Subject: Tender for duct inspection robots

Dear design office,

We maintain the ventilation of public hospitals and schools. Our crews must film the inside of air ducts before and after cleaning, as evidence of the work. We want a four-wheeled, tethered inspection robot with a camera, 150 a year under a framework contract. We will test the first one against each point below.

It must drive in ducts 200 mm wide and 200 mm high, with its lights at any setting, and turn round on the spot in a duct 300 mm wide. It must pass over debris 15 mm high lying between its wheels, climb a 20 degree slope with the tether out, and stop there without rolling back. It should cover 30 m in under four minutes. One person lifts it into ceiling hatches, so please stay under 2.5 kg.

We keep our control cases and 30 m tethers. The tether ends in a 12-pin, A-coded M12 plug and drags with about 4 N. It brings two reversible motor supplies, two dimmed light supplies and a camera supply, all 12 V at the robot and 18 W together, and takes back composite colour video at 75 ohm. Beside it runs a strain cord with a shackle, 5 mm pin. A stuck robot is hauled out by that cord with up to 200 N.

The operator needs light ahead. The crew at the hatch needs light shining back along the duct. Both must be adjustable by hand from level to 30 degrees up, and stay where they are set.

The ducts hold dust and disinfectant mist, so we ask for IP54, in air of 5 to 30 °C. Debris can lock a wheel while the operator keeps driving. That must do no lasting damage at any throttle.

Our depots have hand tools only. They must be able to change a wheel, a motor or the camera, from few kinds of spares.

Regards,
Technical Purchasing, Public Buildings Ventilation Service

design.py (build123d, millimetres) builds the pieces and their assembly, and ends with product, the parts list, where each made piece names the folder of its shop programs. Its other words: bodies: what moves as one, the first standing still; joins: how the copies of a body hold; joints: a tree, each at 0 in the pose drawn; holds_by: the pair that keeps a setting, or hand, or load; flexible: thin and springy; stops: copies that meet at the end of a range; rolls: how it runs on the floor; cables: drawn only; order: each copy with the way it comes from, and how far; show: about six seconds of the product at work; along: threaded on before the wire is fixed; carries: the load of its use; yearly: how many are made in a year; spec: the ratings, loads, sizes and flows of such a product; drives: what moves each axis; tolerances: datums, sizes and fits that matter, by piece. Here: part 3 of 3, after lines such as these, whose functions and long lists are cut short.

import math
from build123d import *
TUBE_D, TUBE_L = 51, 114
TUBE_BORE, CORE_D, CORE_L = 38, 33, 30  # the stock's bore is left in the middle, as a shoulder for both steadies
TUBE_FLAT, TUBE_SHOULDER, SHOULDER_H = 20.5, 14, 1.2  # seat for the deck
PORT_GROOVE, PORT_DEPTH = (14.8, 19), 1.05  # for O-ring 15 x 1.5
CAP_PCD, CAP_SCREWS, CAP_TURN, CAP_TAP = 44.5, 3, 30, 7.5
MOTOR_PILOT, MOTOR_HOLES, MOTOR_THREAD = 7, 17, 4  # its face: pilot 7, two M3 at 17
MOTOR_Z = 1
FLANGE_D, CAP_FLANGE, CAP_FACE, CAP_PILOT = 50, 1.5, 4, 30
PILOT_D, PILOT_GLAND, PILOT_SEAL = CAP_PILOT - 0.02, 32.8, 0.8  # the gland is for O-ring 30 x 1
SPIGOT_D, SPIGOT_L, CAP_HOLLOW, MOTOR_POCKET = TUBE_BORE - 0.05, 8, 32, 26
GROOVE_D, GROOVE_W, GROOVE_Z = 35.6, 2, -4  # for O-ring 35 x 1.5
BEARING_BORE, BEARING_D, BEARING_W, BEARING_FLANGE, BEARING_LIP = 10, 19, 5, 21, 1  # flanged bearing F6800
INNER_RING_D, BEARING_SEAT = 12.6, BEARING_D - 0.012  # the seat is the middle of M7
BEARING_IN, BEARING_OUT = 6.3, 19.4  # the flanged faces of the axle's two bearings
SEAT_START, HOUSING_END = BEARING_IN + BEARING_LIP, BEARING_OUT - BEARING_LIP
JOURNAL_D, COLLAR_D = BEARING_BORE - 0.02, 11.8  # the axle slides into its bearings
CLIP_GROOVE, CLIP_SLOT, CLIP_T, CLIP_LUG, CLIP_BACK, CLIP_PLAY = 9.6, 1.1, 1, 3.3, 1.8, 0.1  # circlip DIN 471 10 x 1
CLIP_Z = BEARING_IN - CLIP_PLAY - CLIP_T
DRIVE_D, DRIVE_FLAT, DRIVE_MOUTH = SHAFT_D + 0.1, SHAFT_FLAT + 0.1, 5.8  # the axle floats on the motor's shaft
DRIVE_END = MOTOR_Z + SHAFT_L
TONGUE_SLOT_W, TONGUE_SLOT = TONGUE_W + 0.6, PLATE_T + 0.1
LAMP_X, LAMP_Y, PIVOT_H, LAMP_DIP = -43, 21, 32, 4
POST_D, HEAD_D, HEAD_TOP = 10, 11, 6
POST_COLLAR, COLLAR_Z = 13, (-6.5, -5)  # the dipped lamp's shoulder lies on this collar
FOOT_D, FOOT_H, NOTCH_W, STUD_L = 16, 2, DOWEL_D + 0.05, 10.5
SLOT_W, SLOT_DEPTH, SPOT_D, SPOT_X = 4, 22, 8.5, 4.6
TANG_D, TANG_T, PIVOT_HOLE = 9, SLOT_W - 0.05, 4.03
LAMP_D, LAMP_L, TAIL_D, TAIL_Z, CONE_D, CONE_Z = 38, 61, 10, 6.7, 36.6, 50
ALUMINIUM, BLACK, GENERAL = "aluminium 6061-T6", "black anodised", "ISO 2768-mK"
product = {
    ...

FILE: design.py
    "tolerances": {
        "End cap": {"general": GENERAL, "datums": [[0, -CAP_PCD / 2 - 2.2, CAP_FLANGE], [PILOT_D / 2, 0, CAP_FACE - 1]],
                    "features": [{"at": [PILOT_D / 2, 0, CAP_FACE - 1], "size": "h7"}, {"at": [0, MOTOR_PILOT / 2, MOTOR_Z + 1.5], "size": "H7", "position": 0.02},
                                 {"at": [SPIGOT_D / 2, 0, -1.5], "size": "h8", "position": 0.05}, {"at": [GROOVE_D / 2, 0, GROOVE_Z], "size": "h9", "position": 0.05}]},
        "Bearing housing": {"general": GENERAL, "datums": [[CAP_PCD / 2, 0, CAP_FLANGE], [CAP_PILOT / 2, 0, CAP_FACE - 1]],
                            "features": [{"at": [CAP_PILOT / 2, 0, CAP_FACE - 1], "size": "H7"},
                                         {"at": [BEARING_SEAT / 2, 0, (SEAT_START + HOUSING_END) / 2], "size": "JS7", "position": 0.02, "ra": 0.8},  # the band of 19 M7
                                         *[{"at": [BEARING_FLANGE / 2, 0, z], "place": 0.03} for z in (SEAT_START, HOUSING_END)],
                                         {"at": [(CAP_PILOT + PILOT_GLAND) / 4, 0, CAP_FLANGE + PILOT_SEAL], "place": 0.05}]},
        "Axle": {"general": GENERAL, "datums": [[(JOURNAL_D + COLLAR_D) / 4, 0, BEARING_OUT], [JOURNAL_D / 2, 0, BEARING_OUT - BEARING_W / 2]],
                 "features": [{"at": [JOURNAL_D / 2, 0, BEARING_OUT - BEARING_W / 2], "size": "js7", "ra": 0.8}, {"at": [(JOURNAL_D + CLIP_GROOVE) / 4, 0, CLIP_Z], "place": 0.03},
                              {"at": [-DRIVE_D / 2, 0, DRIVE_END - 2], "size": "H9", "position": 0.04}]},
        **{tube: {"general": GENERAL, "datums": [[0, TUBE_FLAT, TUBE_L / 4], [-TUBE_SHOULDER, TUBE_FLAT - SHOULDER_H / 2, TUBE_L / 4]],
                  "features": [*[{"at": [0, -TUBE_BORE / 2, side * (TUBE_L / 2 + GROOVE_Z)], "size": "H8", "ra": 1.6} for side in (-1, 1)],
                               {"at": [sum(PORT_GROOVE) / 4, TUBE_FLAT - TONGUE_SLOT - PORT_DEPTH, 0], "place": 0.04}]} for tube in ("Front tube", "Rear tube")},
        "Lamp post": {"general": GENERAL, "datums": [[POST_D / 2, 0, 0], [0, POST_D / 2, FOOT_H + 4]],
                      "features": [{"at": [POST_COLLAR / 2, 0, PIVOT_H + sum(COLLAR_Z) / 2], "size": "js10"}, {"at": [SPOT_X - 1, PIVOT_HOLE / 2, PIVOT_H], "size": "H8", "position": 0.1}]},
        "Lamp cone": {"general": GENERAL, "datums": [[TANG_D / 2 - 1, 0, TAIL_Z], [TANG_T / 2, TANG_D / 2 - 1, 0]], "features": [{"at": [0, PIVOT_HOLE / 2, 0], "size": "H8", "position": 0.1}]},
    },
    "carries": [{"on": ["Tether anchor-1"], "newtons": 200, "way": [0, 1, 0]}],  # a stuck robot is hauled out by its tether
    "spec": {"grams": 2000, "size": [210, 180, 120], "volts": 12, "watts": 18, "ip": 54},
}
